**Background**

A specialist maker of pneumatic handling components sells through dealers to builders of small assembly machines. They need a compact air-driven rotary table of the vane type, to turn a gripper or workpiece between two end positions at the end of an arm or on a slide. Dealers stock one version, so it must suit several ways of mounting. Planned volume is 3,000 a year.

**Goals**

- Turn 180°, with each end adjustable by 5° either way.
- Give 0.3 N m at 0.5 MPa and 0.43 N m at 0.7 MPa.
- Swing 90° in any time from 0.07 to 0.3 s.
- Carry 40 N across the axis (4 kg with the axis level, swung slowly and caught by the machine's own absorbers), 30 N pushing on the table, 15 N pulling, and 0.7 N m of tilt.
- Absorb 0.013 J at each end of the stroke without outside help.
- Signal each end to a 24 V DC controller input, at 5 to 40 mA.
- Let the user set end positions and signals with hand tools while the unit is mounted.

**Constraints**

- Air: filtered, unoiled, 0.15 to 0.7 MPa, with 1.05 MPa proof pressure. Two M5 ports for 4 mm tube. Valve and throttles belong to the machine.
- Size: at most 50 × 50 mm in section and 100 mm long without leads. Adjusters may stand out 10 mm on one side.
- Mass: at most 300 g with leads.
- Machine side: a 42 mm centring bore, M4 bolts on a 36 mm square, or M4 cross bolts 29 mm apart from the sides, with 3 mm locating pins.
- Tool side: four M4 screws on a 30 mm circle, a 21 mm centring spigot and a 3 mm pin.

**Design reasoning**

## What the swing asks for

Greased seals in a chamber this small should cost about 0.1 N m. To deliver 0.3 N m at 0.5 MPa, the vane must therefore make 0.4 N m, or 0.8 cm³ a radian.

Speed needs little torque. If the table strikes at twice its mean speed, 90° in 0.07 s means 45 rad/s. The stops' 0.013 J then allows 2 × 0.013 / 45² = 13 kg mm² in all, and 237 kg mm² at 0.3 s. Bringing 13 kg mm² to that speed within 90° takes under 0.01 N m. The stops limit the payload, not the motor.

## Choices that fix the layout

| Question | Chosen | Alternative | Why it loses |
|---|---|---|---|
| Vanes | one | two, opposite | Vane and stopper use up 90° of the circle. Two pairs leave 360/2 − 90 = 90° of travel; we need 190° |
| End stops | steel arm on two bolts | vane against its stopper | No adjustment, and every blow passes through the vane's root and rubber |
| Main bearing | 17 × 26 × 5 mm | 20 × 32 × 7 mm | With the same wall beside it, its clamp screws move out to a 37 mm circle; their heads reach nearly 21 mm radius, outside a 40.5 mm neck |

From the front come table, main bearing, stop arm, vane chamber, rear bearing and switches. The body is 44 mm square, which holds the 36 mm bolt square and the 42 mm boss.

## A chamber that seals at its corners

The chamber is 24 mm in bore and 13 mm long, round an 8 mm hub: 13 × (12² − 4²)/2 = 832 mm³ a radian, or about 820 with the 2 mm corner radii and the lead-ins at the split. That gives 0.41 N m at 0.5 MPa and 0.57 at 0.7.

It is split between two bodies. The rear body's spigot end is the only seat, and its flange stands 0.2 mm clear, so the split closes at the bore where the lips cross it. Three M3 screws give about 3 kN. Proof pressure over the 29.3 mm joint seal pushes back with 0.7 kN.

At 0.7 MPa the vane carries 0.7 × 8 × 13 = 73 N. Its 7 × 1.5 mm root, 4 mm from the load's centre, sees 110 MPa. It is hardened stainless, brazed into the hub and covered with bonded rubber.

The acetal stopper between the ports takes the same 73 N. Two hardened dowels pass it to both bodies and are bent the other way at each stroke. Vane and stopper seals end in wedge lips with a 0.3 mm flat, squeezed 0.18 mm, to keep drag low.

## Catching the blow

The arm meets two M4 bolts 7.2 mm either side of the axis. The arm meets the rim of their 3 mm tips, so an end moves by about 4.5° a turn outward and 7° a turn inward. A rated blow is estimated at 490 N.

It also bends the 5 mm shaft between bearings 40 mm apart: 490 × 13 × 27/40 = 4.3 N m, or about 350 MPa. The shaft is therefore hardened to 48 HRC. The lever is 10 mm wide beside the shaft, which leaves 2.5 mm cheeks, and 7 mm wide at the bolts.

## Bearings and table

The 0.7 N m tilt puts 18 N on each bearing. 40 N at the tool face, 15.5 mm ahead of the main bearing, puts 56 N on it. A push goes through the outer ring to the body's shoulder, and a pull to the ring collar. The stop blow is the hardest load, at about 330 N in front and 160 N behind.

Four M4 screws hold the table to the lever. They are spaced unevenly, so it fits one way only.

## Sensing without a wire across the joint

A magnet on the shaft's rear end works two bought reed switches outside a resin tube. Each switch sits under a block that slides round a 3.5 mm groove. An aluminium nut and saddle pinch the groove's rims, so the screw's pull bypasses the switch. One of the two screws points almost straight at a mounting face, where a machine plate that reaches past the body's rear would leave a screwdriver only 6 mm. Both therefore have hexagon heads that stand clear of their blocks, and a 5.5 mm spanner turns them from behind. The two leads leave rearward from fixed parts. Air tubes go to M5 ports 16 mm apart, on the same face as the stop bolts.

## Pieces and processes at 3,000 a year

| Pieces | Material | Process and what it asks |
|---|---|---|
| Front body | aluminium 6061-T6 | extruded square, turned, milled, anodised; relief bands come with the profile |
| Rear body, table | aluminium 6061-T6 | turned, milled, anodised |
| Vane shaft | stainless 420 | turned, milled, hardened, ground, tumbled |
| Vane | stainless 420 | laser-cut, brazed, hardened with the shaft |
| Stop lever | steel C45 | turned, milled, arm induction hardened, seat ground, nickel plated |
| Lever retainer, ring collar | steel C45 | laser-cut, zinc plated |
| Back-up ring | stainless 303 | turned, ground |
| Stopper | acetal | injection moulded with draft; seal groove milled |
| Vane seal, stopper seal, scraper, cap | NBR | compression moulded; no flash on the lips |
| Switch housing, end cap, magnet lever, switch blocks | PBT-GF30 | injection moulded; slides keep the switch track free of draft |
| Holding nuts and keys | aluminium 6061-T6 | sawn from drawn profiles, drilled |

Bearings, O-rings, dowels, screws, nuts, washers, magnet, threaded insert and reed switches are bought.

## Closing it up, and service

1. Scraper, front O-ring and dowels go into the front body.
2. The stopper, in its seal, is laid against the hub. Shaft and stopper enter together from the rear.
3. The rear body closes the chamber.
4. The lever, with main bearing and slack retainer, slides on from the front. Collar and table follow.
5. At mid travel the retainer's screws face a window in the port face, and are tightened there. A rubber cap closes it.
6. Stop bolts, magnet lever, switch housing, switches and end cap complete the unit.

The stops and switches are reset from outside without opening the chamber.

## Check against the brief

| Target | Verdict |
|---|---|
| 180°, ±5° each end | met; bolts move 0.5 mm in or 0.8 mm out |
| 0.3 / 0.43 N m | to be tested; about 0.32 and 0.48 after an estimated 0.09 N m of running drag |
| Start at 0.15 MPa | to be tested; estimate 0.13, with 0.11 N m of drag from rest, a thin margin |
| Unoiled air | to be tested; the seals live on the grease applied at assembly |
| 90° in 0.07 to 0.3 s | to be tested; torque is ample |
| 40 N, 30 N, 15 N, 0.7 N m | met: together, 40 N and the tilt put 56 + 18 = 74 N on the front bearing, or 404 N with the stop blow, against a static rating of at least 0.9 kN; the rear one sees 16 + 18 + 160 = 194 N against at least 0.3 kN. Push and pull don't raise the equivalent load, as 0.6 × 74 + 0.5 × 30 = 59 N is below 74 |
| 0.013 J a stroke | to be tested for life |
| Signals, 24 V, 5 to 40 mA | rating met; each switch closes about 25° before its stop, which the controller must allow for; switching points to be tested |
| Setting while mounted | met; stops from the port face, switches from behind, where block and machine plate leave 8.4 mm (22 − 13.6) for the spanner |
| 1.05 MPa proof | to be tested; the rear body's spigot, 0.6 mm thick at its tip, sees about 20 MPa (1.05 × 12.3/0.63) |
| 50 × 50 × 100 mm, adjusters 10 mm | met: 44 × 44 × 87.4 mm, bolts out 7.3 mm at most |
| 300 g | met: about 250 g with leads |
| Machine and tool interfaces, M5 ports | nominal sizes met: 42 mm boss, cross holes 2 × 14.5 = 29 mm apart, 3 mm pin holes, 30 mm circle, 21 mm recess, 3 mm slot, two M5 ports; the fits of boss and recess must still be specified; two corners of the 36 mm square are drilled through and two tapped, and bolts through the corners can't be combined with cross bolts, as their axes pass 3.5 mm apart |
| 3,000 a year | not shown; tooling and piece costs of these processes are still to be worked out |

Weak spots:

- The stops catch the table too. At about 26 g and 15 mm radius of gyration it uses 6 of the 13 kg mm² allowed at the fastest swing, and lever, screws and bearing ring use about 2 more. A payload of 13 would exceed the stops' energy by about 60% (21/13), so it is rated at 5 there, and at 229 for 0.3 s. Anything heavier than 5 must be swung more slowly. Above 229, which 4 kg passes at a radius of gyration of 7.6 mm, the machine's own absorbers must catch it.
- Nothing prevents a user from backing a stop bolt out beyond its 5°, until the vane strikes the stopper. This is unsolved: the port face needs a plate that keeps the bolts from standing out more than 7.3 mm.
- Seal drag depends on lips moulded to about 0.05 mm. The torque and starting tests must include lips at both limits, and the 0.18 mm squeeze must change if either fails.

design.py (build123d, millimetres) builds the pieces and their assembly, and ends with product, the parts list, where each made piece names the folder of its shop programs. Its other words: bodies: what moves as one, the first standing still; joins: how the copies of a body hold; joints: a tree, each at 0 in the pose drawn; after: joints that move first; stops: copies that meet at the end of a range; cables: drawn only; order: each copy with the way it comes from, and how far; show: about six seconds of the product at work; stands: false if it is held, hung or bolted down; mounted: what a wall, door or bench holds; in_place: wound, tied or threaded where it sits; carries: the load of its use; yearly: how many are made in a year; spec: the ratings, loads, sizes and flows of such a product; drives: what moves each axis; tools: tool points with their payload. Part 1 of 2:

FILE: design.py
"""Pneumatic vane rotary table, size 3: single vane, 180 degrees, side ports, two reed switches.

The pieces have z along the axis, toward the tool, and x toward the port face.
The pieces that turn have x along the vane. Turned outlines are lists of (radius, z); a third figure is the radius of an arc.
"""
from math import atan2, copysign, cos, degrees, radians, sin, sqrt, tan

from build123d import *


TRAVEL, TRIM = 180, 5  # each stop bolt shifts its end by TRIM either way: 170 to 190 degrees
CLOCKWISE_END = 90  # the vane's angle from the port face at the first stop
POSE = 12.5
EDGE = 0.3  # lead-ins and broken edges
PLAY = 0.1  # a side, in moulded and laser-cut openings
DRAFT = 1
SLOPE = tan(radians(DRAFT))
PITCH = {2: 0.4, 2.5: 0.45, 3: 0.5, 4: 0.7, 5: 0.8}
TAP_DRILL = {2: 1.6, 2.5: 2.05, 3: 2.5, 4: 3.3, 5: 4.2}
CLEAR = {2.5: 2.7, 3: 3.4, 4: 4.5}

# Front body, outside; z = 0 is the front of the square
BODY_W, BODY_L, BODY_CHAMFER = 44, 26, 3
HALF = BODY_W / 2
BAND_W, BAND_DEPTH = 20, 0.5
MOUNTING_FACES = (90, 180, 270)
BOSS_D, BOSS_H, BOSS_CHAMFER = 42, 3, 0.5
NECK_D, NECK_Z = 40.5, 7.5
CORNER = 18  # M4 axial mounting holes on a 36 mm square
CORNER_THROUGH = [(CORNER, CORNER), (-CORNER, -CORNER)]
CORNER_TAPPED = [(-CORNER, CORNER), (CORNER, -CORNER)]
CORNER_THREAD, REAR_CORNER_THREAD = 8, 6
CROSS_D, CROSS_OFFSET, CROSS_Z = 4.3, 14.5, -16  # for M4 cross bolts
PIN_D, PIN_DEPTH, PIN_Z = 3, 3, -3.5  # for an ISO 2338 pin of 3 mm

# Port face
PORT_M, PORT_THREAD, PORT_Y, PORT_Z, PASSAGE_D = 5, 5, 8, -21.5, 1.5  # M5 x 0.8 air ports
PASSAGE_DEPTH = 14
BOLT_M, BOLT_L, BOLT_TIP, BOLT_Y, BOLT_Z = 4, 25, 3, 7.2, -10.5  # stop bolts; a socket on their nuts clears the cross bolts
BOLT_THREAD = 19  # runs out in the lever pocket
WINDOW_W, WINDOW_DEPTH = 5, 13  # reaches the retainer's screws at mid travel
CAP_LIP, CAP_T, CAP_PLUG, CAP_HOLLOW = 0.7, 1, 4, 1.6  # rubber cap, sunk flush to clear that socket
BARB_GRIP, BARB_L, BARB_LAND, BARB_ANGLE = 0.25, 1.4, 0.7, 30  # two barbed rings round its plug

# Main bearing and lever pocket
MAIN_BORE, MAIN_D, MAIN_W = 17, 26, 5  # bearing 6803, standing on z = 0
RECESS_D, RECESS_Z = 37, MAIN_W - 0.2  # the outer ring stands proud of its seat, so that the collar clamps it
COLLAR_D, COLLAR_BORE, COLLAR_T = 36.4, 23.5, 1
COLLAR_M, COLLAR_PCD, COLLAR_THREAD = 2.5, 31, 4.8
POCKET_D, POCKET_Z = 24, -13.5
SCRAPER_D, SCRAPER_H, SCRAPER_GRIP = 10, 3, 0.2

# Chamber, centred on the front body's rear face: 0.82 cm3 a radian, 0.41 N m at 0.5 MPa before friction
CHAMBER_D, CHAMBER_L, CHAMBER_CORNER = 24, 13, 2
CHAMBER_R, FLOOR = CHAMBER_D / 2, CHAMBER_L / 2
MOUTH, MOUTH_L = 0.3, 1.2  # lead-in of both bores at the split; a crest on each lip fills it
SHAFT_D, SHAFT_HOLE = 5, 5.2
GLAND_D, GLAND_L, GLAND_LEAD, SHAFT_CORD = 6.7, 1.5, 0.2, 1  # O-ring 5 x 1, squeezed 14%
SPIGOT_D, SPIGOT_L, SLIP = 26.5, 2, 0.04
FLANGE_GAP = 0.2  # the spigot's end is the only seat, so that the split shuts at the bore, under the seals
JOINT_CORD, JOINT_GLAND_D, JOINT_GLAND_L = 1, 29.3, 0.75  # O-ring 26.5 x 1, squeezed 25%
JOINT_LAND_D = JOINT_GLAND_D - 2 * PLAY  # a step at the spigot's root closes the gland and bears on the O-ring alone
SEAL_SEAT, SQUEEZE = 1.4, 0.18  # fitted height and squeeze (11%) of vane and stopper seals
LIP_T, LIP_TIP, LIP_FLANK = 1.5, 0.3, 30  # their lips are wedges that end in a narrow flat

# Vane shaft; z = 0 is the chamber's middle
SHAFT_FRONT, SHAFT_REAR = 27, -21.5  # the rear end stays short of the magnet
TIP_LEAD, RAMP = 0.5, 20  # tips and flats run out at that angle, for the seals to pass
RAMP_SLOPE = tan(radians(RAMP))
JOURNAL_D = SHAFT_D - 0.01  # g6: it slides into lever and rear bearing
HUB_D, HUB_L = 8, CHAMBER_L - 2 * SEAL_SEAT  # bare and polished: the stopper seal runs on it
STEP_D, STEP_Z = 6.4, FLOOR - 0.3  # a step at each end of the hub keeps the O-ring in its gland
FLAT_X, FRONT_FLAT_L, REAR_FLAT_L = -1.8, 9, 4.5
FLATS = [(SHAFT_FRONT, SHAFT_FRONT - FRONT_FLAT_L), (SHAFT_REAR, SHAFT_REAR + REAR_FLAT_L)]
RAMP_L = (SHAFT_D / 2 + FLAT_X) / RAMP_SLOPE
VANE_T, TONGUE_L, TONGUE_X, BRAZE_GAP = 1.5, 7, 1.5, 0.05
KEY_HOLE_D, KEY_HOLES = 2, [(7.5, 2), (7.5, -2)]  # the rubber keys through the vane
JACKET_T, JACKET_GAP = 3.2, 0.8

# Stopper
FREE_TRAVEL = 270  # the vane's, with the stop bolts out
STOPPER_GAP, GROOVE_W = 0.3, LIP_T + PLAY
GROOVE_STOCK = 0.2  # moulded on the groove's floor and flanks, and milled off with the parting line
STOPPER_W, STOPPER_DRAFT = 12.8, 0.6
DOWEL_D, DOWEL_L, DOWEL_SEAT, DOWEL_HOLE, DOWEL_HOLE_L = 2, 18, 2.5, 2.1, 3.3  # shut in with 0.8 of end room
DOWELS = [(8.3, 2.8), (8.3, -2.8)]

# Rear body; z = 0 is the front body's rear face
REAR_FLANGE_D, REAR_FLANGE_T, BARREL_D, REAR_L = 40, 3.5, 33, 12
BODY_M, BODY_PCD, BODY_THREAD, SCALLOP_D = 3, 34, 5.3, 6.5
REAR_BEARING_D, REAR_BEARING_W, REAR_FIT = 13, 4, 0.012  # bearing 695 in an N7 seat; the magnet lever backs it up
BACKUP_D, BACKUP_BORE, BACKUP_T = GLAND_D - PLAY, 5.1, 1.5
RELIEF_D, RELIEF_L = 11, 0.3  # keeps the shoulder off the inner ring
REAR_SEAT_Z = -FLOOR - GLAND_L - BACKUP_T
PILOT_D, PILOT_L = 15.8, 1.5  # centres the switch housing

# Stop lever and retainer; z as the front body's
LEVER_TOP, LEVER_BOTTOM, SHOULDER_D, SEAT_FIT = 7, -13, 19.5, 0.01  # an m5 seat for the main bearing
ARM_R, ARM_W, ARM_Z, FLANK_Z, ROOT_R = 11.5, 7, -8.3, -7.5, 0.5
CHEEK_W, CHEEK_R = 10, 3.5  # the arm is wider beside the bore, where it passes each blow to the shaft
ANVIL_X = BOLT_Y - BOLT_M / 2  # its flat, hardened flanks begin here
CLAMP_M, CLAMP_Y, CLAMP_Z, CLAMP_GAP, CLAMP_THREAD = 2.5, 4.5, -4.5, 0.2, 4.6
RETAINER_L, RETAINER_W, RETAINER_T, RETAINER_CORNER = 14, 5, 4, 1
CLAMP_X, CLAMP_TOP = FLAT_X + CLAMP_GAP, CLAMP_Z + RETAINER_W / 2 + ROOT_R

# Table; z as the front body's
TABLE_D, TABLE_Z, RIM_T, RIM_CHAMFER, TABLE_BACK = 41, 18, 4, 0.6, 7.8
CENTRING_D, CENTRING_DEPTH, CENTRING_CHAMFER = 21, 2.5, 0.5
WELL_D, WELL_Z = 18.5, 10.5
SOCKET_Z = LEVER_TOP  # the table is screwed down on the lever; its hub backs up the inner ring's press fit
TOOL_M, TOOL_PCD, ACCESS_D = 4, 30, 6
SLOT_L, SLOT_ANGLE = 5, 22.5  # for the tool's 3 mm pin
TABLE_M, TABLE_PCD, TABLE_ANGLES = 4, 11, (0, 82, 180, -82)  # uneven: the table fits one way only
TABLE_THREAD = 5.6
SCALE_START, SCALE_SPAN, TICK_STEP = 30, 300, 2  # round the band, so that it reads both stops
SCALE_SECTOR = 60  # the ticks of one sector have parallel vees
INDEX_ANGLE = 0  # the line that the scale is read against, above the stop bolts
TICK_LONG, TICK_SHORT, TICK_DEPTH = 2.8, 2, 0.2

# Switch unit; z = 0 is the rear body's back
UNIT_L, UNIT_FLANGE_D, UNIT_FLANGE_T, TUBE_D, WALL = 29, 34, 3, 18.5, 1.5
TUBE_R, ROOM_R = TUBE_D / 2, TUBE_D / 2 - WALL
END_CAP_L, END_CAP_EDGE, TRACK_W = 5, 0.8, 3.5
TUBE_L = UNIT_L - END_CAP_L - TRACK_W
TRACK_Z = -TUBE_L - TRACK_W / 2
ROOM_L, PARTITION = 16.5, 1.2
POST_D, POST_HOLE, POST_HOLE_L, POST_CORE_D, POST_SOCKET, END_CAP_HOLE = 6.5, 2.3, 9, 3, 1, 3.2
POST_L = UNIT_L - ROOM_L - PARTITION - WALL
POST_TIP_R = POST_D / 2 - POST_L * SLOPE
UNIT_M, UNIT_PCD, UNIT_THREAD, PAD_D = 2.5, 28, 5.8, 10
BLOCK_R, BLOCK_L, BLOCK_HEEL = 14.5, 11.5, 22  # switch block; x runs along its screw
BLOCK_ANGLES = (24, 268)  # each switch closes about 25 degrees before its stop
BLOCK_M, BLOCK_SEAT, BLOCK_BORE, TOE_X, TOE_Y = 3, 12.7, 7.3, 6.4, -11.8
BLOCK_FLAT = 13.6  # the roof ends just under the screw's hexagon head, so that a spanner reaches it from behind
BLOCK_LIFT, ROOF_RISE = 0.3, 1  # the block stands on its key alone, and none of the screw's pull reaches the switch
BLOCK_SPAN = BLOCK_HEEL - round(degrees(atan2(TOE_Y, TOE_X)), 1)  # a block slides round until it meets the other
WASHER_D, WASHER_BORE, WASHER_T = 7, 3.2, 0.5  # ISO 7089 spreads the head's load, and DIN 137, screwed flat, follows the resin's creep
NUT_W, NUT_L, NUT_X = 7, 8, 3.8  # holding nut
KEY_W, KEY_L, KEY_X = 6, 8.5, 11  # holding key, a saddle that pinches both rims of the track against the nut
KEY_HOLE, KEY_PLAY = 3.2, 0.3  # the play is at its sawn ends
SWITCH_H, SWITCH_W, SWITCH_L, SWITCH_ANGLE = 4, 5, 19, -38
NOTCH_L, NOTCH_DEPTH, NOTCH_Z = 2, 1.3, 2.25  # across the switch's top, behind the reed, for the block's rib
# The 12 mm reed lies level with the magnet and closes at 3 mT: it has 4.8 mT at its stop and 1.3 at mid travel
MAGNET_D, MAGNET_L, MAGNET_R = 4, 4, 4.4  # neodymium, magnetised along its axis
MAGNET_ANGLE = sum(BLOCK_ANGLES) / 2 + SWITCH_ANGLE - CLOCKWISE_END - TRAVEL / 2
NOSE_D, NOSE_L, NOSE_BORE_L, VENT_D, CUP_D = 7.4, 9, 8.5, 2, 5.9  # magnet lever
HEAD_D, HEAD_L = 8.6, WALL + MAGNET_L
SET_M, SET_L, SET_Z = 2, 5, -6  # set screw, on the shaft's flat
INSERT_D, INSERT_L = 3, 4  # its thread is a brass heat-set insert
LOBE_W, LOBE_X, LOBE_CORNER = 6.2, SET_L - FLAT_X, 1  # the insert's boss, flush with insert and screw
LEAD_D = 3
GROMMET_L, CORE_D, STRIPPED = 1, 1.1, 12


def polar(radius, angle):
    return radius * cos(radians(angle)), radius * sin(radians(angle))


def swung(point, angle):
    """A point turned about the axis."""
    c, s = polar(1, angle)
    return point[0] * c - point[1] * s, point[0] * s + point[1] * c


COLLAR_SCREWS = [polar(COLLAR_PCD / 2, a) for a in range(45, 360, 90)]
BODY_SCREW_ANGLES = (60, 180, 300)
BODY_SCREWS = [polar(BODY_PCD / 2, a) for a in BODY_SCREW_ANGLES]
UNIT_SCREWS = [polar(UNIT_PCD / 2, a) for a in range(0, 360, 120)]
TABLE_SCREWS = [polar(TABLE_PCD / 2, a) for a in TABLE_ANGLES]
TOOL_HOLES = [polar(TOOL_PCD / 2, a) for a in range(0, 360, 90)]
ACCESS_HOLES = [polar(TOOL_PCD / 2, a) for a in range(45, 360, 90)]
SECTORS = range(SCALE_START + SCALE_SECTOR // 2, SCALE_START + SCALE_SPAN, SCALE_SECTOR)
TICKS = [(a, min(SECTORS, key=lambda middle: abs(middle - a)), TICK_SHORT if a % 10 else TICK_LONG)
         for a in range(SCALE_START, SCALE_START + SCALE_SPAN + 1, TICK_STEP)]

PLAIN_SIDE = [(HALF, BODY_CHAMFER - HALF), (HALF, HALF - BODY_CHAMFER)]
BANDED_SIDE = [PLAIN_SIDE[0], (HALF, -BAND_W / 2 - BAND_DEPTH), (HALF - BAND_DEPTH, -BAND_W / 2),
               (HALF - BAND_DEPTH, BAND_W / 2), (HALF, BAND_W / 2 + BAND_DEPTH), PLAIN_SIDE[1]]
BODY_SECTION = PLAIN_SIDE + [swung(p, a) for a in MOUNTING_FACES for p in BANDED_SIDE]


def journal(d, start, end, lead=EDGE):
    """Outline of an outside diameter, with a chamfer where it starts."""
    return [(d / 2 - lead, start), (d / 2, start + (lead if end > start else -lead)), (d / 2, end)]


def seat(d, start, end, lead=EDGE):
    """Outline of a bore, with a chamfer at its mouth."""
    return [(d / 2 + lead, start), (d / 2, start + (lead if end > start else -lead)), (d / 2, end)]


def chamber_half(way):
    """Outline from the split, down the lead-in and round the corner to a floor."""
    return [(CHAMBER_R + MOUTH, SPIGOT_L), (CHAMBER_R, SPIGOT_L + way * MOUTH_L), (CHAMBER_R, way * (FLOOR - CHAMBER_CORNER)),
            (CHAMBER_R - CHAMBER_CORNER, way * FLOOR, -way * CHAMBER_CORNER)]


def hub_end(way):
    return [(STEP_D / 2, way * STEP_Z), (STEP_D / 2, way * HUB_L / 2), (HUB_D / 2, way * HUB_L / 2)]


def shaft_end(tip, way):
    r = JOURNAL_D / 2
    return [(r - TIP_LEAD, tip), (r, tip - way * TIP_LEAD / RAMP_SLOPE), (r, way * STEP_Z)] + hub_end(way)


def ring_inside(way):
    """Inner outline of the rubber ring at one end of the hub, from its lip on the floor."""
    return [(HUB_D / 2 - LIP_TIP, way * (FLOOR + SQUEEZE))] + hub_end(way)


FRONT_OUTSIDE = journal(NECK_D, NECK_Z, BOSS_H) + journal(BOSS_D, BOSS_H, 0, BOSS_CHAMFER)
FRONT_INSIDE = seat(RECESS_D, NECK_Z, RECESS_Z) + seat(MAIN_D, RECESS_Z, 0) + [(POCKET_D / 2, 0), (POCKET_D / 2, POCKET_Z)]
SCRAPER_SEAT = seat(SCRAPER_D, POCKET_Z, POCKET_Z - SCRAPER_H)
FRONT_CHAMBER = ([(JOINT_GLAND_D / 2, 0), (JOINT_GLAND_D / 2, JOINT_GLAND_L)]
                 + seat(SPIGOT_D, JOINT_GLAND_L, SPIGOT_L) + chamber_half(1))
FRONT_GLAND = seat(GLAND_D, FLOOR, FLOOR + GLAND_L, GLAND_LEAD)
REAR_SPIGOT = (journal(SPIGOT_D - SLIP, SPIGOT_L, 0) + [(JOINT_LAND_D / 2, 0), (JOINT_LAND_D / 2, -FLANGE_GAP)]
               + journal(REAR_FLANGE_D, -FLANGE_GAP, -REAR_FLANGE_T + EDGE))
REAR_OUTSIDE = (journal(PILOT_D, -REAR_L - PILOT_L, -REAR_L) + journal(BARREL_D, -REAR_L, -REAR_FLANGE_T)
                + [(REAR_FLANGE_D / 2 - EDGE, -REAR_FLANGE_T)])
REAR_CHAMBER = chamber_half(-1)
REAR_GLAND = seat(GLAND_D, -FLOOR, REAR_SEAT_Z + RELIEF_L, GLAND_LEAD)
REAR_SEAT = (seat(REAR_BEARING_D - REAR_FIT, -REAR_L - PILOT_L, REAR_SEAT_Z)
             + [(RELIEF_D / 2, REAR_SEAT_Z), (RELIEF_D / 2, REAR_SEAT_Z + RELIEF_L)])
TABLE_RIM = journal(TABLE_D, TABLE_Z, TABLE_Z - RIM_T, RIM_CHAMFER)
TABLE_WELL = (seat(CENTRING_D, TABLE_Z, TABLE_Z - CENTRING_DEPTH, CENTRING_CHAMFER)
              + seat(WELL_D, TABLE_Z - CENTRING_DEPTH, WELL_Z, 0.2))
TABLE_BAND = journal(SHOULDER_D, MAIN_W, TABLE_BACK, 0.1) + journal(NECK_D, TABLE_BACK, TABLE_Z - RIM_T, 0.2)
TABLE_SOCKET = seat(MAIN_BORE, MAIN_W, SOCKET_Z)
LEVER_SEAT = (journal(MAIN_BORE - SLIP, LEVER_TOP, MAIN_W - 0.1)
              + [((MAIN_BORE + SEAT_FIT) / 2, MAIN_W - EDGE), ((MAIN_BORE + SEAT_FIT) / 2, 0)])
LEVER_BLANK = journal(SHOULDER_D, 0, ARM_Z, 0.1) + journal(2 * ARM_R, ARM_Z, LEVER_BOTTOM)
SHAFT_FRONT_END, SHAFT_REAR_END = shaft_end(SHAFT_FRONT, 1), shaft_end(SHAFT_REAR, -1)


def half_section(outline):
    """The face inside a turned outline, ready to revolve about z."""
    with BuildSketch(Plane.XZ, mode=Mode.PRIVATE) as section:
        with BuildLine():
            for a, b in zip(outline, outline[1:] + outline[:1]):
                if len(b) == 3:
                    RadiusArc(a[:2], b[:2], b[2])
                else:
                    Line(a[:2], b)
        make_face()
    return section.sketch


def to_axis(outline):
    """The half section between an outline and the axis."""
    return half_section([(0, outline[0][1]), *outline, (0, outline[-1][1])])


def drill_depth(m, thread):
    """Full-diameter depth of the tap drill under a thread of that depth."""
    return round(thread + 1.7 * PITCH[m], 1)


def point_length(d):
    return d / 2 / tan(radians(59))


def bored(outline):
    """A hole to subtract: its mouth is at z = 0, and it runs toward -z."""
    with BuildPart(mode=Mode.PRIVATE) as hole:
        revolve(half_section([(0, 0), *outline]), Axis.Z)
    return hole.part


def blind_hole(d, depth):
    return bored([(d / 2, 0), (d / 2, -depth), (0, -depth - point_length(d))])


def through_hole(d, depth):
    return bored(seat(d, 0, EDGE - depth) + [(d / 2 + EDGE, -depth), (0, -depth)])


def tapped_hole(m, thread, lead=EDGE):
    core, depth = TAP_DRILL[m], drill_depth(m, thread)
    return bored(seat(m, 0, -thread, lead) + [(core / 2, -thread), (core / 2, -depth), (0, -depth - point_length(core))])


REAM_STOCK, REAM_ROOM, SMALL_LEAD = 0.2, 0.6, 0.15


def reamed_hole(d, depth, lead):
    core, drilled = d - REAM_STOCK, depth + REAM_ROOM
    return bored(seat(d, 0, -depth, lead) + [(core / 2, -depth), (core / 2, -drilled), (0, -drilled - point_length(core))])


def side(angle, distance):
    """A plane that looks outward at that angle; its y runs along the axis."""
    return Plane(polar(distance, angle), x_dir=polar(1, angle + 90), z_dir=polar(1, angle))


def tick_sections(ticks, z):
    """The vees of engraved lines on neck or table; each tick is its angle and the direction in which its vee opens."""
    with BuildSketch(Plane.XY.offset(z), mode=Mode.PRIVATE) as vees:
        with Locations(*[Pos(*polar(NECK_D / 2 - TICK_DEPTH, angle)) * Rot(0, 0, opens) for angle, opens in ticks]):
            Polygon((0, 0), polar(0.5, -30), polar(0.5, 30), align=None)
    return vees.sketch


def paddle(inner, gap):
    """The chamber's half section from x = inner outward, `gap` short of bore and floors."""
    with BuildSketch(Plane.XZ, mode=Mode.PRIVATE) as outline:
        with Locations((inner, 0)):
            Rectangle(CHAMBER_R - gap - inner, CHAMBER_L - 2 * gap, align=(Align.MIN, Align.CENTER))
        fillet(outline.vertices().group_by(Axis.X)[-1], CHAMBER_CORNER - gap)
    return outline.sketch


def drafted_paddle(gap):
    """The same from hub to bore, with draft both ways from its middle."""
    inner, outer, end = HUB_D / 2 + gap, CHAMBER_R - gap, FLOOR - gap
    lean = end * tan(radians(STOPPER_DRAFT))
    with BuildSketch(Plane.XZ, mode=Mode.PRIVATE) as outline:
        Polygon((inner, 0), (inner + lean, -end), (outer - lean, -end), (outer, 0), (outer - lean, end), (inner + lean, end), align=None)
        fillet(outline.vertices().group_by(Axis.X)[-2], CHAMBER_CORNER - gap)
    return outline.sketch


def lipped_paddle(inner):
    """A rubber plate from x = inner outward, its rim a wedge that stands SQUEEZE beyond bore, lead-ins and floors."""
    tip = CHAMBER_R + SQUEEZE
    with BuildPart(mode=Mode.PRIVATE) as plate:
        with BuildSketch(Plane.XZ):
            add(Plane.XZ.to_local_coords(paddle(inner, -SQUEEZE)))
            Polygon((tip, SPIGOT_L - MOUTH_L), (tip + MOUTH, SPIGOT_L), (tip, SPIGOT_L + MOUTH_L), align=None)
        extrude(amount=LIP_TIP / 2)
        extrude(plate.faces().sort_by(Axis.Y)[0], (LIP_T - LIP_TIP) / 2, taper=90 - LIP_FLANK)
        mirror(about=Plane.XZ)
    return plate.part


UP = (Align.CENTER, Align.CENTER, Align.MIN)
DOWN = (Align.CENTER, Align.CENTER, Align.MAX)


def make_front_body():
    with BuildPart() as body:
        # The extruded square, its end edges broken on the mounting pads
        Box(BODY_W, BODY_W, BODY_L, align=DOWN)
        chamfer(body.edges().filter_by(Axis.Z, reverse=True), EDGE)
        with BuildSketch():
            Polygon(*BODY_SECTION, align=None)
        extrude(amount=-BODY_L, mode=Mode.INTERSECT)
        # Boss, bearing seat, lever pocket, shaft hole and the chamber's front part
        revolve(to_axis(FRONT_OUTSIDE), Axis.Z)
        revolve(to_axis(FRONT_INSIDE + SCRAPER_SEAT), Axis.Z, mode=Mode.SUBTRACT)
        revolve(Pos(0, 0, -BODY_L) * to_axis(FRONT_CHAMBER + FRONT_GLAND), Axis.Z, mode=Mode.SUBTRACT)
        Hole(SHAFT_HOLE / 2)
        # From the front
        with Locations(*CORNER_THROUGH):
            add(through_hole(CLEAR[4], BODY_L), mode=Mode.SUBTRACT)
        with Locations(*CORNER_TAPPED):
            add(tapped_hole(4, CORNER_THREAD), mode=Mode.SUBTRACT)
        with Locations((0, 0, RECESS_Z)), Locations(*COLLAR_SCREWS):
            add(tapped_hole(COLLAR_M, COLLAR_THREAD, SMALL_LEAD), mode=Mode.SUBTRACT)
        # From the rear
        with Locations((0, 0, -BODY_L)):
            with Locations(*CORNER_TAPPED):
                add(tapped_hole(4, REAR_CORNER_THREAD), rotation=(180, 0, 0), mode=Mode.SUBTRACT)
            with Locations(*BODY_SCREWS):
                add(tapped_hole(BODY_M, BODY_THREAD, SMALL_LEAD), rotation=(180, 0, 0), mode=Mode.SUBTRACT)
            with Locations((0, 0, FLOOR)), Locations(*DOWELS):
                add(reamed_hole(DOWEL_D, DOWEL_SEAT, SMALL_LEAD), rotation=(180, 0, 0), mode=Mode.SUBTRACT)
        # Mounting faces
        for angle in MOUNTING_FACES[:2]:
            with Locations(side(angle, HALF)), Locations((CROSS_OFFSET, CROSS_Z), (-CROSS_OFFSET, CROSS_Z)):
                add(through_hole(CROSS_D, BODY_W), mode=Mode.SUBTRACT)
        with Locations(*[side(a, HALF - BAND_DEPTH) for a in MOUNTING_FACES]), Locations((0, PIN_Z)):
            add(reamed_hole(PIN_D, PIN_DEPTH, EDGE), mode=Mode.SUBTRACT)
        # Port face
        with Locations(side(0, HALF)):
            with Locations((PORT_Y, PORT_Z), (-PORT_Y, PORT_Z)):
                add(tapped_hole(PORT_M, PORT_THREAD), mode=Mode.SUBTRACT)
                add(blind_hole(PASSAGE_D, PASSAGE_DEPTH), mode=Mode.SUBTRACT)
            with Locations((BOLT_Y, BOLT_Z), (-BOLT_Y, BOLT_Z)):
                add(tapped_hole(BOLT_M, BOLT_THREAD), mode=Mode.SUBTRACT)
        with BuildSketch(side(0, HALF)), Locations((0, CLAMP_Z)):
            SlotCenterToCenter(2 * CLAMP_Y, WINDOW_W)
        extrude(amount=-WINDOW_DEPTH, mode=Mode.SUBTRACT)
        with BuildSketch(side(0, HALF)), Locations((0, CLAMP_Z)):
            SlotCenterToCenter(2 * CLAMP_Y, WINDOW_W + 2 * (CAP_LIP + PLAY))
        extrude(amount=-CAP_T, mode=Mode.SUBTRACT)
        with BuildSketch(side(0, HALF - CAP_T)), Locations((0, CLAMP_Z)):
            SlotCenterToCenter(2 * CLAMP_Y, WINDOW_W + 2 * EDGE)
        extrude(amount=-2 * EDGE, taper=45, mode=Mode.SUBTRACT)
        extrude(tick_sections([(INDEX_ANGLE, INDEX_ANGLE)], NECK_Z), -TICK_SHORT, mode=Mode.SUBTRACT)
    return body.part


def make_rear_body():
    with BuildPart() as body:
        revolve(to_axis(REAR_SPIGOT + REAR_OUTSIDE[::-1]), Axis.Z)
        revolve(to_axis(REAR_CHAMBER + REAR_GLAND + REAR_SEAT[::-1]), Axis.Z, mode=Mode.SUBTRACT)
        with Locations(*BODY_SCREWS):
            Hole(CLEAR[BODY_M] / 2)
            with Locations((0, 0, -REAR_FLANGE_T)):
                Cylinder(SCALLOP_D / 2, REAR_L, align=DOWN, mode=Mode.SUBTRACT)
        with Locations((0, 0, -FLOOR)), Locations(*DOWELS):
            add(blind_hole(DOWEL_HOLE, DOWEL_HOLE_L), mode=Mode.SUBTRACT)
        with Locations((0, 0, -REAR_L)), Locations(*UNIT_SCREWS):
            add(tapped_hole(UNIT_M, UNIT_THREAD, SMALL_LEAD), rotation=(180, 0, 0), mode=Mode.SUBTRACT)
    return body.part


def make_table():
    with BuildPart() as table:
        revolve(to_axis(TABLE_RIM + TABLE_BAND[::-1]), Axis.Z)
        revolve(to_axis(TABLE_WELL), Axis.Z, mode=Mode.SUBTRACT)
        revolve(to_axis(TABLE_SOCKET), Axis.Z, mode=Mode.SUBTRACT)
        with Locations(*TABLE_SCREWS):
            Hole(CLEAR[TABLE_M] / 2)
        for d, places in ((TOOL_M, TOOL_HOLES), (ACCESS_D, ACCESS_HOLES)):
            with Locations((0, 0, TABLE_Z)), Locations(*places):
                CounterSinkHole(d / 2, d / 2 + EDGE, counter_sink_angle=90)
        with BuildSketch(Plane.XY.offset(TABLE_Z)), PolarLocations(TOOL_PCD / 2, 1, SLOT_ANGLE):
            SlotOverall(SLOT_L, PIN_D)
        extrude(amount=-PIN_DEPTH, mode=Mode.SUBTRACT)
        with BuildSketch(Plane.XY.offset(TABLE_Z)), PolarLocations(TOOL_PCD / 2, 1, SLOT_ANGLE):
            SlotOverall(SLOT_L + 2 * EDGE, PIN_D + 2 * EDGE)
        extrude(amount=-2 * EDGE, taper=45, mode=Mode.SUBTRACT)
        for length in (TICK_SHORT, TICK_LONG):
            ticks = [(angle, sector) for angle, sector, size in TICKS if size == length]
            extrude(tick_sections(ticks, TABLE_BACK), length, mode=Mode.SUBTRACT)
    return table.part


def make_vane_shaft():
    with BuildPart() as shaft:
        revolve(to_axis(SHAFT_FRONT_END + SHAFT_REAR_END[::-1]), Axis.Z)
        fillet(shaft.edges().filter_by(GeomType.CIRCLE).filter_by_position(Axis.Z, -FLOOR, FLOOR).group_by(SortBy.RADIUS)[0], ROOT_R)
        for tip, end in FLATS:
            with BuildSketch(Plane.XZ):
                Polygon((FLAT_X, tip), (FLAT_X, end), (-SHAFT_D / 2, end - copysign(RAMP_L, tip)), (-SHAFT_D / 2, tip), align=None)
            extrude(amount=SHAFT_D, both=True, mode=Mode.SUBTRACT)
        with BuildSketch(side(0, TONGUE_X)):
            SlotCenterToCenter(TONGUE_L, VANE_T + 2 * BRAZE_GAP, rotation=90)
        extrude(amount=HUB_D, mode=Mode.SUBTRACT)
    return shaft.part


def make_vane():
    with BuildPart() as vane:
        extrude(paddle(HUB_D / 2, SEAL_SEAT), VANE_T / 2, both=True)
        with Locations((TONGUE_X, 0, 0)):
            Box(HUB_D / 2 - TONGUE_X, VANE_T, TONGUE_L, align=(Align.MIN, Align.CENTER, Align.CENTER))
        with Locations(Plane.XZ), Locations(*KEY_HOLES):
            Hole(KEY_HOLE_D / 2)
    return vane.part


def make_vane_seal():
    vane, lip = make_vane(), lipped_paddle(TONGUE_X)
    with BuildPart() as seal:
        add(lip)
        extrude(paddle(TONGUE_X, JACKET_GAP), JACKET_T / 2, both=True)
        # The lip runs into a ring at each end of the hub, flush with the steel, so that no air gets round it
        Cylinder(HUB_D / 2, CHAMBER_L + 2 * SQUEEZE)
        revolve(to_axis(ring_inside(1) + ring_inside(-1)[::-1]), Axis.Z, mode=Mode.SUBTRACT)
        add(vane, mode=Mode.SUBTRACT)
        # Braze fills the wedge under the vane's shoulders
        with Locations((HUB_D / 2, 0, 0)):
            Box(1, VANE_T, HUB_L, mode=Mode.SUBTRACT)
    return seal.part


def make_stopper(milled=True):
    half_angle = (360 - FREE_TRAVEL) / 2
    apex = JACKET_T / 2 / sin(radians(half_angle))
    spread = STOPPER_W / 2
    flank_end = apex + spread / tan(radians(half_angle))
    lean = FLOOR * tan(radians(STOPPER_DRAFT))
    waist = GROOVE_W / 2 - GROOVE_STOCK
    mouth = waist + lean
    with BuildPart() as stopper:
        with BuildSketch():
            Polygon((apex, 0), (flank_end, -spread), (CHAMBER_D, -spread), (CHAMBER_D, spread), (flank_end, spread), align=None)
        extrude(amount=FLOOR, both=True, taper=STOPPER_DRAFT)
        revolve(Rot(0, 0, -90) * drafted_paddle(STOPPER_GAP), Axis.Z, 180, mode=Mode.INTERSECT)
        # The seal's groove runs all round a web
        with BuildSketch(Plane.YZ):
            Polygon((waist, 0), (mouth, FLOOR), (-mouth, FLOOR), (-waist, 0), (-mouth, -FLOOR), (mouth, -FLOOR), align=None)
        extrude(amount=CHAMBER_R, mode=Mode.SUBTRACT)
        extrude(drafted_paddle(SEAL_SEAT - GROOVE_STOCK), mouth, both=True)
        if milled:
            Box(2 * CHAMBER_D, GROOVE_W, CHAMBER_L, mode=Mode.SUBTRACT)
            extrude(paddle(HUB_D / 2 + SEAL_SEAT, SEAL_SEAT), GROOVE_W / 2, both=True)
        with Locations(*DOWELS), Locations(Rot(0, 0, 0), Rot(180, 0, 0)):
            Cone(DOWEL_D / 2 + PLAY, DOWEL_D / 2 + PLAY + lean, FLOOR, align=UP, mode=Mode.SUBTRACT)
    return stopper.part


def make_stopper_seal():
    lip = lipped_paddle(HUB_D / 2 - SQUEEZE)
    with BuildPart() as seal:
        add(lip)
        extrude(paddle(HUB_D / 2 + SEAL_SEAT, SEAL_SEAT), LIP_T, both=True, mode=Mode.SUBTRACT)
    return seal.part


def make_stop_lever():
    with BuildPart(mode=Mode.PRIVATE) as flanks:
        with BuildSketch(Plane.XY.offset(FLANK_Z)), Locations((ANVIL_X - CHEEK_R, 0)), GridLocations(0, ARM_W + ARM_R, 1, 2):
            RectangleRounded(2 * ARM_R, ARM_R, CHEEK_R, align=(Align.MIN, Align.CENTER))
        extrude(amount=LEVER_BOTTOM)
        fillet(flanks.edges().group_by(Axis.Z)[-1], ROOT_R)
    with BuildPart() as lever:
        revolve(to_axis(LEVER_SEAT + LEVER_BLANK), Axis.Z)
        with Locations((0, 0, LEVER_TOP)):
            add(through_hole(SHAFT_D, LEVER_TOP - LEVER_BOTTOM), mode=Mode.SUBTRACT)
            with Locations(*TABLE_SCREWS):
                add(tapped_hole(TABLE_M, TABLE_THREAD, SMALL_LEAD), mode=Mode.SUBTRACT)
        # The clamp face opens the bore to the retainer; two cheeks and two flanks leave the arm
        with BuildSketch(Plane.XZ), Locations((CLAMP_X, CLAMP_TOP)):
            RectangleRounded(ARM_R, -LEVER_BOTTOM, ROOT_R, align=Align.MAX)
        extrude(amount=2 * ARM_R, both=True, mode=Mode.SUBTRACT)
        with BuildSketch(Plane.YZ), Locations((0, FLANK_Z)), GridLocations(CHEEK_W + ARM_R, 0, 2, 1):
            RectangleRounded(ARM_R, -LEVER_BOTTOM, ROOT_R, align=(Align.CENTER, Align.MAX))
        extrude(amount=2 * ARM_R, both=True, mode=Mode.SUBTRACT)
        add(flanks.part, mode=Mode.SUBTRACT)
        with Locations(side(180, -CLAMP_X)), Locations((CLAMP_Y, CLAMP_Z), (-CLAMP_Y, CLAMP_Z)):
            add(tapped_hole(CLAMP_M, CLAMP_THREAD, SMALL_LEAD), mode=Mode.SUBTRACT)
    return lever.part


def make_lever_retainer():
    with BuildPart() as retainer:
        with BuildSketch():
            RectangleRounded(RETAINER_L, RETAINER_W, RETAINER_CORNER)
        extrude(amount=RETAINER_T)
        with GridLocations(2 * CLAMP_Y, 0, 2, 1):
            Hole(CLEAR[CLAMP_M] / 2)
    return retainer.part


def make_ring_collar():
    with BuildPart() as collar:
        Cylinder(COLLAR_D / 2, COLLAR_T, align=UP)
        Hole(COLLAR_BORE / 2)
        with Locations(*COLLAR_SCREWS):
            Hole(CLEAR[COLLAR_M] / 2 + PLAY)
    return collar.part


def make_backup_ring():
    with BuildPart() as ring:
        Cylinder(BACKUP_D / 2, BACKUP_T, align=UP)
        Hole(BACKUP_BORE / 2)
    return ring.part


def make_scraper():
    lip, heel, shoulder = SHAFT_D / 2 - SCRAPER_GRIP, SHAFT_D / 2 + 0.4, SCRAPER_H - 1
    with BuildPart() as scraper:
        revolve(half_section([(heel, 0), *journal(SCRAPER_D + 2 * SCRAPER_GRIP, 0, shoulder), (heel + 1, shoulder),
                              (lip + 0.8, SCRAPER_H), (lip, SCRAPER_H), (lip, SCRAPER_H - EDGE), (heel, SCRAPER_H / 2)]), Axis.Z)
    return scraper.part


def make_rubber_cap():
    with BuildPart() as cap:
        with BuildSketch():
            SlotCenterToCenter(2 * CLAMP_Y, WINDOW_W + 2 * CAP_LIP)
        extrude(amount=CAP_T)
        fillet(cap.edges().group_by(Axis.Z)[-1], 0.5)
        with BuildSketch():
            SlotCenterToCenter(2 * CLAMP_Y, WINDOW_W + PLAY)
        extrude(amount=BARB_L - CAP_PLUG)
        for ring in (1, 2):
            with BuildSketch(Plane.XY.offset(ring * BARB_L - BARB_LAND - CAP_PLUG)) as crest:
                SlotCenterToCenter(2 * CLAMP_Y, WINDOW_W + 2 * BARB_GRIP)
            extrude(amount=BARB_LAND)
            extrude(crest.sketch, BARB_LAND - BARB_L, taper=BARB_ANGLE)
        with BuildSketch(Plane.XY.offset(-CAP_PLUG)):
            SlotCenterToCenter(2 * CLAMP_Y, CAP_HOLLOW)
        extrude(amount=2 * BARB_L, mode=Mode.SUBTRACT)
    return cap.part


def make_switch_housing():
    with BuildPart() as housing:
        Cylinder(UNIT_FLANGE_D / 2, UNIT_FLANGE_T, align=DOWN)
        Cylinder(TUBE_R, TUBE_L, align=DOWN)
        # The flange is cored out between its screw pads
        with BuildSketch():
            Circle(UNIT_FLANGE_D / 2 - WALL)
            Circle(TUBE_R + EDGE, mode=Mode.SUBTRACT)
            with Locations(*UNIT_SCREWS):
                Circle(PAD_D / 2, mode=Mode.SUBTRACT)
            fillet(vertices(), 0.6)
        extrude(amount=WALL - UNIT_FLANGE_T, mode=Mode.SUBTRACT)
        with Locations(*UNIT_SCREWS):
            Hole(CLEAR[UNIT_M] / 2 + PLAY)
        # A partition parts the magnet's room from the holding nuts' track, and carries the end cap's post
        Cone(ROOM_R, PILOT_D / 2 + PLAY, ROOM_L, align=DOWN, mode=Mode.SUBTRACT)
        with Locations((0, 0, -ROOM_L - PARTITION)):
            Cylinder(ROOM_R, TUBE_L, align=DOWN, mode=Mode.SUBTRACT)
            Cone(POST_TIP_R, POST_D / 2, POST_L, align=DOWN)
        with Locations((0, 0, WALL - UNIT_L)):
            Cylinder(POST_HOLE / 2, POST_HOLE_L, align=UP, mode=Mode.SUBTRACT)
        roots = [e for e in housing.edges().filter_by(GeomType.CIRCLE) if e.radius < TUBE_R + PLAY
                 and any((e.arc_center - (0, 0, -depth)).length < PLAY for depth in (UNIT_FLANGE_T, ROOM_L, ROOM_L + PARTITION))]
        fillet(roots, ROOT_R)
        with Locations((0, 0, -ROOM_L)):
            Cone(POST_CORE_D / 2 - PARTITION * SLOPE, POST_CORE_D / 2, PARTITION, align=DOWN, mode=Mode.SUBTRACT)
    return housing.part


def make_end_cap():
    depth = END_CAP_L - WALL
    with BuildPart() as cap:
        Cone(TUBE_R - END_CAP_L * SLOPE, TUBE_R, END_CAP_L, align=UP)
        fillet(cap.edges().group_by(Axis.Z)[0], END_CAP_EDGE)
        with Locations((0, 0, WALL)):
            Cone(ROOM_R, ROOM_R + depth * SLOPE, depth, align=UP, mode=Mode.SUBTRACT)
            fillet(cap.edges().filter_by_position(Axis.Z, WALL - PLAY, WALL + PLAY), ROOT_R)
            # A socket centres it on the post
            Cylinder(POST_D / 2 + 1, POST_SOCKET, align=UP)
            Cone(POST_TIP_R + PLAY, POST_TIP_R + 2 * PLAY, POST_SOCKET, align=UP, mode=Mode.SUBTRACT)
        Hole(END_CAP_HOLE / 2)
    return cap.part


def make_magnet_lever(drilled=True):
    core = SHAFT_D / 2 - PLAY
    with BuildPart() as lever:
        Cone(NOSE_D / 2 + NOSE_L * SLOPE, NOSE_D / 2, NOSE_L, align=DOWN)
        with BuildSketch(Plane.XY.offset(-NOSE_L)):
            RectangleRounded(LOBE_X, LOBE_W, LOBE_CORNER, align=(Align.MAX, Align.CENTER))
        extrude(amount=2 * (NOSE_L + SET_Z), taper=DRAFT)
        # Beyond the shaft's end, a web carries the magnet's cup
        with Locations((0, 0, -NOSE_L)):
            Cylinder(HEAD_D / 2, WALL, align=DOWN)
        with Locations((*polar(MAGNET_R, MAGNET_ANGLE), -NOSE_L - HEAD_L)):
            Cone(CUP_D / 2 - HEAD_L * SLOPE, CUP_D / 2, HEAD_L, align=UP)
            Cylinder(MAGNET_D / 2 + PLAY, MAGNET_L, align=UP, mode=Mode.SUBTRACT)
        Cone(core - NOSE_BORE_L * SLOPE, core, NOSE_BORE_L, align=DOWN, mode=Mode.SUBTRACT)
        Hole(VENT_D / 2)
        if drilled:
            add(blind_hole(SHAFT_D + PLAY, NOSE_BORE_L), mode=Mode.SUBTRACT)
            Cone(SHAFT_D / 2, SHAFT_D / 2 + EDGE, EDGE, align=DOWN, mode=Mode.SUBTRACT)
            with Locations(side(180, 0)), Locations((0, SET_Z)):
                Cylinder(INSERT_D / 2, ROOM_R, align=UP, mode=Mode.SUBTRACT)
    return lever.part


def switch_pocket(rib=0):
    """Section of the channel in a switch block: it has play round the switch's top and near side, and opens along -x."""
    top, half = TUBE_R + SWITCH_H + PLAY - rib, SWITCH_W / 2 + PLAY
    near_foot, near, far = (swung(p, SWITCH_ANGLE) for p in ((ROOM_R, half), (top, half), (top, -half)))
    with BuildSketch(mode=Mode.PRIVATE) as channel:
        Polygon((0, far[1]), far, near, near_foot, (0, near_foot[1]), align=None)
        if not rib:
            fillet(channel.vertices().sort_by(Axis.X)[-2:], ROOT_R)
    return channel.sketch


def make_switch_block():
    under_rib, channel = switch_pocket(NOTCH_DEPTH), switch_pocket()
    with BuildPart() as block:
        with BuildSketch():
            Polygon((TOE_X, TOE_Y), (BLOCK_FLAT, TOE_Y), (BLOCK_FLAT, BLOCK_FLAT * tan(radians(BLOCK_HEEL))),
                    (TOE_X, TOE_X * tan(radians(BLOCK_HEEL))), align=None)
            with Locations(polar(ROOF_RISE, BLOCK_HEEL - 90)):
                Circle(BLOCK_R, mode=Mode.INTERSECT)
            Circle(TUBE_R + BLOCK_LIFT, mode=Mode.SUBTRACT)
            add(under_rib, mode=Mode.SUBTRACT)
        extrude(amount=BLOCK_L, both=True)
        # The channel is deeper on both sides of a rib
        for way in (1, -1):
            with BuildSketch(Plane.XY.offset(way * (NOTCH_L / 2 - PLAY))):
                add(channel)
            extrude(amount=way * BLOCK_L, mode=Mode.SUBTRACT)
        with BuildSketch(side(0, TOE_X - 1)):
            Rectangle(2 * BLOCK_R, BLOCK_L)
        extrude(amount=BLOCK_R, taper=DRAFT, mode=Mode.INTERSECT)
        with Locations(side(0, BLOCK_R)):
            CounterBoreHole(CLEAR[BLOCK_M] / 2, BLOCK_BORE / 2, BLOCK_R - BLOCK_SEAT)
        with BuildSketch(side(0, KEY_X)):
            Rectangle(KEY_W + 2 * PLAY, KEY_L + 2 * KEY_PLAY)
        extrude(amount=ROOM_R - KEY_X, mode=Mode.SUBTRACT)
    return block.part


def make_holding_nut():
    with BuildPart() as nut:
        with BuildSketch():
            with Locations((NUT_X, 0)):
                Rectangle(ROOM_R, NUT_W, align=(Align.MIN, Align.CENTER))
            Circle(ROOM_R, mode=Mode.INTERSECT)
            fillet([v for v in vertices() if abs(v.Y) > 1], 0.5)
        extrude(amount=NUT_L / 2, both=True)
        with Locations(side(0, ROOM_R)):
            Hole(BLOCK_M / 2)
    return nut.part


def make_holding_key():
    with BuildPart() as key:
        with BuildSketch():
            Rectangle(KEY_X, KEY_W, align=(Align.MIN, Align.CENTER))
            Circle(TUBE_R, mode=Mode.SUBTRACT)
            fillet(vertices(), EDGE)
        extrude(amount=KEY_L / 2, both=True)
        with Locations(side(0, KEY_X)):
            Hole(KEY_HOLE / 2)
    return key.part


# Standard parts
CAP_HEADS = {2.5: (4.5, 2), 3: (5.5, 2.5), 4: (7, 3)}  # ISO 4762: head, key


def hex_socket(key, z):
    with BuildSketch(Plane.XY.offset(z), mode=Mode.PRIVATE) as socket:
        RegularPolygon(key / 2, 6, major_radius=False)
    return socket.sketch


def make_cap_screw(m, length):
    head, key = CAP_HEADS[m]
    with BuildPart() as screw:
        revolve(to_axis(journal(m, -length, 0, 0.12 * m) + [(head / 2, 0), (head / 2, m)]), Axis.Z)
        fillet(screw.edges().group_by(Axis.Z)[-1], 0.1 * m)
        extrude(hex_socket(key, m), -0.55 * m, mode=Mode.SUBTRACT)
        with Locations((0, 0, m)):
            Cone(0.45 * key, 0.62 * key, 0.1 * key, align=DOWN, mode=Mode.SUBTRACT)
    return screw.part


def make_button_screw(m=2.5, length=5, head=4.7, height=1.4, key=1.5):
    with BuildPart() as screw:
        revolve(to_axis(journal(m, -length, 0) + [(head / 2, 0), (head / 2, 0.2), (0.2 * head, height, -0.6 * head)]), Axis.Z)
        extrude(hex_socket(key, height), -1, mode=Mode.SUBTRACT)
    return screw.part


def make_pan_screw(d, length, head, height, tip=EDGE):
    with BuildPart() as screw:
        revolve(to_axis(journal(d, -length, 0, tip) + [(head / 2, 0), (head / 2, 0.45 * height), (0.3 * head, height, -0.35 * head)]), Axis.Z)
        with BuildSketch(Plane.XY.offset(height)):
            Rectangle(d, 0.25 * d)
            Rectangle(0.25 * d, d)
        extrude(amount=-0.6 * height, mode=Mode.SUBTRACT)
    return screw.part


def make_hex_screw(m, length, flats, height):
    head = flats / sqrt(3) + 0.05
    with BuildPart() as screw:
        revolve(to_axis(journal(m, -length, 0) + [(head, 0), (head, height - 0.4), (head - 0.4, height)]), Axis.Z)
        extrude(hex_socket(flats, -length), length + height, mode=Mode.INTERSECT)
    return screw.part


def make_set_screw(m, length, key):
    with BuildPart() as screw:
        revolve(to_axis(journal(m, -length, 0, 0.12 * m)), Axis.Z)
        extrude(hex_socket(key, 0), -0.6 * m, mode=Mode.SUBTRACT)
    return screw.part


def make_insert():
    with BuildPart() as insert:
        Cylinder(INSERT_D / 2, INSERT_L, align=DOWN)
        Hole(SET_M / 2)
    return insert.part


def make_lock_nut(flats=7, height=3.2):
    with BuildPart() as nut:
        Cylinder(flats / sqrt(3) + 0.05, height, align=UP)
        chamfer(nut.edges().filter_by(GeomType.CIRCLE), 0.5)
        extrude(hex_socket(flats, 0), height, mode=Mode.INTERSECT)
        Hole(BOLT_M / 2)
    return nut.part


def make_washer():
    with BuildPart() as washer:
        Cylinder(WASHER_D / 2, WASHER_T, align=UP)
        Hole(WASHER_BORE / 2)
    return washer.part


def make_bearing_ring(bore, outside, width, inner):
    with BuildPart() as ring:
        Cylinder(outside / 2, width, align=UP)
        Hole(bore / 2)
        chamfer(ring.edges().filter_by(GeomType.CIRCLE).group_by(SortBy.RADIUS)[0 if inner else -1], EDGE)
    return ring.part


def make_o_ring(bore, cord):
    with BuildPart() as ring:
        Torus((bore + cord) / 2, cord / 2)
    return ring.part


def make_pin(d, length):
    with BuildPart() as pin:
        Cylinder(d / 2, length, align=UP)
        chamfer(pin.edges().filter_by(GeomType.CIRCLE), 0.2)
    return pin.part


def make_reed_switch():
    """A potted case; the lead leaves through the grommet at z < 0."""
    with BuildPart() as switch:
        with BuildSketch():
            RectangleRounded(SWITCH_H, SWITCH_W, 0.4)
        extrude(amount=SWITCH_L)
        chamfer(switch.edges().group_by(Axis.Z)[-1], EDGE)
        Cylinder(LEAD_D / 2 + EDGE, GROMMET_L, align=DOWN)
        with Locations((SWITCH_H / 2, 0, NOTCH_Z)):
            Box(2 * NOTCH_DEPTH, SWITCH_W, NOTCH_L, mode=Mode.SUBTRACT)
    return switch.part

# Places: the unit lies on a mounting face, and the table looks along -y
BODY = Location((0, 0, HALF), (90, 0, 0))
SPIN = Rot(0, 0, CLOCKWISE_END + POSE)
ROTOR = BODY * SPIN
CHAMBER = BODY * Pos(0, 0, -BODY_L)
UNIT = CHAMBER * Pos(0, 0, -REAR_L)
REAR_BEARING = CHAMBER * Pos(0, 0, REAR_SEAT_Z - REAR_BEARING_W)
MAGNET_LEVER = REAR_BEARING * SPIN
LOBE_FACE = MAGNET_LEVER * side(180, LOBE_X).location * Pos(0, SET_Z)
RETAINER = ROTOR * side(180, -FLAT_X).location * Pos(0, CLAMP_Z)
PORT_FACE = BODY * side(0, HALF).location
BLOCKS = [UNIT * Pos(0, 0, TRACK_Z) * Rot(0, 0, a) for a in BLOCK_ANGLES]
SWITCHES = [b * Rot(0, 0, SWITCH_ANGLE) * Pos(TUBE_R + SWITCH_H / 2, 0, -NOTCH_Z) for b in BLOCKS]
BLOCK_SEATS = [b * side(0, BLOCK_SEAT).location for b in BLOCKS]

if __name__ == "__main__":
    shaft_ring, dowel = make_o_ring(SHAFT_D, SHAFT_CORD), make_pin(DOWEL_D, DOWEL_L)
    body_screw, clamp_screw, table_screw = (make_cap_screw(m, 8) for m in (BODY_M, CLAMP_M, TABLE_M))
    button_screw, pan_screw = make_button_screw(), make_pan_screw(2.5, 8, 5, 2.1)
    stop_bolt, lock_nut = make_set_screw(BOLT_M, BOLT_L, 2), make_lock_nut()
    switch_block, reed_switch = make_switch_block(), make_reed_switch()
    holding_nut, holding_key = make_holding_nut(), make_holding_key()
    block_screw, washer = make_hex_screw(BLOCK_M, 10, 5.5, 2), make_washer()
    wave_washer = make_washer()  # pressed flat
    assembly = Compound(children=[
        BODY * make_front_body(),  # Front body-1
        CHAMBER * make_rear_body(),  # Rear body-1
        *[CHAMBER * Pos(*p, -REAR_FLANGE_T) * Rot(180, 0, 0) * body_screw for p in BODY_SCREWS],  # Body screw
        CHAMBER * Pos(0, 0, JOINT_GLAND_L / 2) * make_o_ring(SPIGOT_D, JOINT_CORD),  # Body O-ring-1
        *[CHAMBER * Pos(0, 0, way * (FLOOR + GLAND_L / 2)) * shaft_ring for way in (1, -1)],  # Shaft O-ring
        CHAMBER * Pos(0, 0, REAR_SEAT_Z) * make_backup_ring(),  # Back-up ring-1
        REAR_BEARING * make_bearing_ring(7.7, REAR_BEARING_D, REAR_BEARING_W, False),  # Rear bearing outer ring-1
        REAR_BEARING * make_bearing_ring(SHAFT_D, 7.6, REAR_BEARING_W, True),  # Rear bearing inner ring-1
        BODY * Pos(0, 0, POCKET_Z - SCRAPER_H) * make_scraper(),  # Scraper-1
        CHAMBER * make_stopper(),  # Stopper-1
        CHAMBER * make_stopper_seal(),  # Stopper seal-1
        *[CHAMBER * Pos(*p, FLOOR + DOWEL_SEAT - DOWEL_L) * dowel for p in DOWELS],  # Dowel
        CHAMBER * SPIN * make_vane_shaft(),  # Vane shaft-1
        CHAMBER * SPIN * make_vane(),  # Vane-1
        CHAMBER * SPIN * make_vane_seal(),  # Vane seal-1
        ROTOR * make_stop_lever(),  # Stop lever-1
        RETAINER * make_lever_retainer(),  # Lever retainer-1
        *[RETAINER * Pos(y, 0, RETAINER_T) * clamp_screw for y in (CLAMP_Y, -CLAMP_Y)],  # Retainer screw
        BODY * make_bearing_ring(20, MAIN_D, MAIN_W, False),  # Main bearing outer ring-1
        BODY * make_bearing_ring(MAIN_BORE, 19.9, MAIN_W, True),  # Main bearing inner ring-1
        BODY * Pos(0, 0, MAIN_W) * make_ring_collar(),  # Ring collar-1
        *[BODY * Pos(*p, MAIN_W + COLLAR_T) * button_screw for p in COLLAR_SCREWS],  # Collar screw
        ROTOR * make_table(),  # Table-1
        *[ROTOR * Pos(*p, WELL_Z) * table_screw for p in TABLE_SCREWS],  # Table screw
        *[BODY * side(0, ARM_W / 2 + BOLT_L).location * Pos(y, BOLT_Z) * stop_bolt for y in (BOLT_Y, -BOLT_Y)],  # Stop bolt
        *[PORT_FACE * Pos(y, BOLT_Z) * lock_nut for y in (BOLT_Y, -BOLT_Y)],  # Lock nut
        PORT_FACE * Pos(0, CLAMP_Z, -CAP_T) * make_rubber_cap(),  # Rubber cap-1
        MAGNET_LEVER * make_magnet_lever(),  # Magnet lever-1
        MAGNET_LEVER * Pos(*polar(MAGNET_R, MAGNET_ANGLE), -NOSE_L - HEAD_L) * make_pin(MAGNET_D, MAGNET_L),  # Magnet-1
        LOBE_FACE * make_insert(),  # Threaded insert-1
        LOBE_FACE * make_set_screw(SET_M, SET_L, 0.9),  # Set screw-1
        UNIT * make_switch_housing(),  # Switch housing-1
        *[UNIT * Pos(*p, -UNIT_FLANGE_T) * Rot(180, 0, 0) * pan_screw for p in UNIT_SCREWS],  # Housing screw
        UNIT * Pos(0, 0, -UNIT_L) * make_end_cap(),  # End cap-1
        UNIT * Pos(0, 0, -UNIT_L) * Rot(180, 0, 0) * make_pan_screw(2.9, 9.5, 5.5, 2.4, 1.1),  # End cap screw-1
        *[b * switch_block for b in BLOCKS],  # Switch block
        *[b * holding_nut for b in BLOCKS],  # Holding nut
        *[b * holding_key for b in BLOCKS],  # Holding key
        *[s * washer for s in BLOCK_SEATS],  # Block washer
        *[s * Pos(0, 0, WASHER_T) * wave_washer for s in BLOCK_SEATS],  # Wave washer
        *[s * Pos(0, 0, 2 * WASHER_T) * block_screw for s in BLOCK_SEATS],  # Block screw
        *[s * reed_switch for s in SWITCHES],  # Reed switch
    ])


def at(place, *point):
    """A point of a piece, in the product's frame."""
    return [round(v, 3) for v in (place * Pos(*point)).position]


def outward(place, angle=0):
    """A piece's direction away from the axis at that angle, in the product's frame."""
    return [round(v, 5) for v in (place * Rot(0, 0, angle)).x_axis.direction]


def copies(name, count):
    return [f"{name}-{k + 1}" for k in range(count)]


def put(names, way, travel):
    return {"put": [names] if isinstance(names, str) else names, "from": way, "travel": travel}


def made(folder, material, finish):
    return {"folder": folder, "material": material, "finish": finish}


def lead(n, way):
    """A switch's lead: the grey sheath from its grommet along `way`, and the brown and blue cores, which stand out at the far end."""
    points = [Vector(p) for p in (at(SWITCHES[n - 1], 0, 0, -GROMMET_L), *way)]
    headings = [Vector(REAR)] + [(after - before).normalized() for before, after in zip(points, points[2:] + points[-1:])]

    def cable(d, finish, places):
        return {"d": d, "finish": finish,
                "through": [["housing" if k else f"switch {n}", list(p), list(h)]
                            for k, (p, h) in enumerate(zip(places, headings + headings[-1:]))]}

    def core(finish, offset):
        across = [h.cross(Vector(0, 0, 1)).normalized() * offset for h in headings]
        return cable(CORE_D, finish, [p + a for p, a in zip(points, across)] + [points[-1] + headings[-1] * STRIPPED + across[-1] * 3])

    return [cable(LEAD_D, "light grey plastic", points), core("brown plastic", 0.6), core("blue plastic", -0.6)]


def switch_steps(n):
    """A block, its switch, key, nut and washers hang loosely on their screw, and slide onto the tube's open end."""
    place = BLOCKS[n - 1]
    return [{"group": f"switch {n}", "steps": [
        {"put": [f"Switch block-{n}"]},
        put(f"Reed switch-{n}", outward(place, 180), 15),
        put(f"Holding key-{n}", outward(place, 180), 15),
        put(f"Holding nut-{n}", outward(place, 180), 15),
        put(f"Block washer-{n}", outward(place), 15),
        put(f"Wave washer-{n}", outward(place), 15),
        put(f"Block screw-{n}", outward(place), 15)]},
        put(f"@switch {n}", REAR, 30)]


def bolt_turn(trim):
    """Degrees that a stop bolt is turned out to lengthen the travel by `trim`; the arm then meets the rim of its tip."""
    reach = BOLT_Y + copysign(BOLT_TIP / 2, trim)
    shift = (ARM_W / 2 + reach * sin(radians(trim))) / cos(radians(trim)) - ARM_W / 2
    return round(360 * shift / PITCH[BOLT_M])


def settings(n):
    """What is set by hand for one end of travel: the stop bolt once its nut is slack."""
    thread = {"type": "screw", "at": at(PORT_FACE, (BOLT_Y, -BOLT_Y)[n - 1], BOLT_Z, 0), "axis": PORT_SIDE, "pitch": PITCH[BOLT_M],
              "holds_by": [f"Lock nut-{n}", "Front body-1"]}
    other = (BLOCK_ANGLES[2 - n] - BLOCK_ANGLES[n - 1]) % 360
    return [{"name": f"stop {n}", "on": "housing", "moves": f"stop bolt {n}", **thread,
             "range": [bolt_turn(-TRIM), bolt_turn(TRIM)], "after": {f"lock {n}": SLACKEN}},
            {"name": f"lock {n}", "on": f"stop bolt {n}", "moves": f"lock nut {n}", **thread, "range": [0, SLACKEN]},
            {"name": f"switch point {n}", "type": "hinge", "on": "housing", "moves": f"switch {n}", "at": at(UNIT, 0, 0, TRACK_Z),
             "axis": FRONT, "range": [other - 360 + BLOCK_SPAN, other - BLOCK_SPAN], "holds_by": [f"Holding nut-{n}", "Switch housing-1"]}]


def inertia_limit(seconds):
    """kg mm2 that the table may carry at that time for 90 degrees; it strikes the stop bolts at twice its mean speed."""
    return round(2e6 * STOP_JOULES / (2 * radians(90) / seconds) ** 2 - OWN_INERTIA)


STOP_JOULES, FASTEST, SLOWEST = 0.013, 0.07, 0.3
OWN_INERTIA = 8  # kg mm2 of table, lever and all that turns with them; the stop bolts catch these too
ENDS, SLACKEN = (1, 2), 360
FRONT, REAR, PORT_SIDE = [0, -1, 0], [0, 1, 0], [1, 0, 0]
ALLOY, ANODISED = "aluminium 6061-T6", "anodised aluminium"
HARD_STAINLESS, SHAFT_HRC = "stainless steel 420", 48  # each blow on a stop bends the shaft between its bearings
RESIN, BLACK = "PBT-GF30", "black plastic"
NBR, RUBBER = "rubber NBR", "black rubber"  # 70 Shore A
MAIN_BEARING_RINGS = ["Main bearing outer ring-1", "Main bearing inner ring-1"]
REAR_BEARING_RINGS = ["Rear bearing outer ring-1", "Rear bearing inner ring-1"]
SWITCH_PIECES = ("Switch block", "Reed switch", "Holding nut", "Holding key", "Block washer", "Wave washer", "Block screw")
LEAD_WAYS = [
    [(12, 88, 19), (13, 108, 18), (13, 131, 23), (28, 143, 34), (56, 143, 36), (79, 139, 24), (100, 141, 22), (128, 158, 36), (149, 169, 47),
     (160, 186, 48), (142, 197, 45), (107, 193, 41), (83, 185, 33), (67, 169, 26), (69, 152, 28), (85, 147, 37), (106, 152, 39), (149, 153, 42)],
    [(0, 79, 12), (13, 97, 12), (15, 119, 14), (21, 150, 19), (8, 175, 25), (-22, 175, 22), (-36, 160, 24), (-25, 143, 27),
     (13, 127, 29), (33, 131, 26), (51, 135, 28), (72, 134, 34), (99, 142, 40), (131, 154, 48)],
]

product = {
    "name": "Pneumatic vane rotary table, size 3, 180 degrees, with two switches",
    "yearly": 3000,
    "pieces": {
        "Front body": {**made("front_body", ALLOY, ANODISED), "threads": [
            {"male": False, "d": BOLT_M, "pitch": PITCH[BOLT_M], "from": [HALF, y, BOLT_Z], "to": [POCKET_D / 2, y, BOLT_Z]}
            for y in (BOLT_Y, -BOLT_Y)]},
        "Rear body": made("rear_body", ALLOY, ANODISED),
        "Table": made("table", ALLOY, ANODISED),
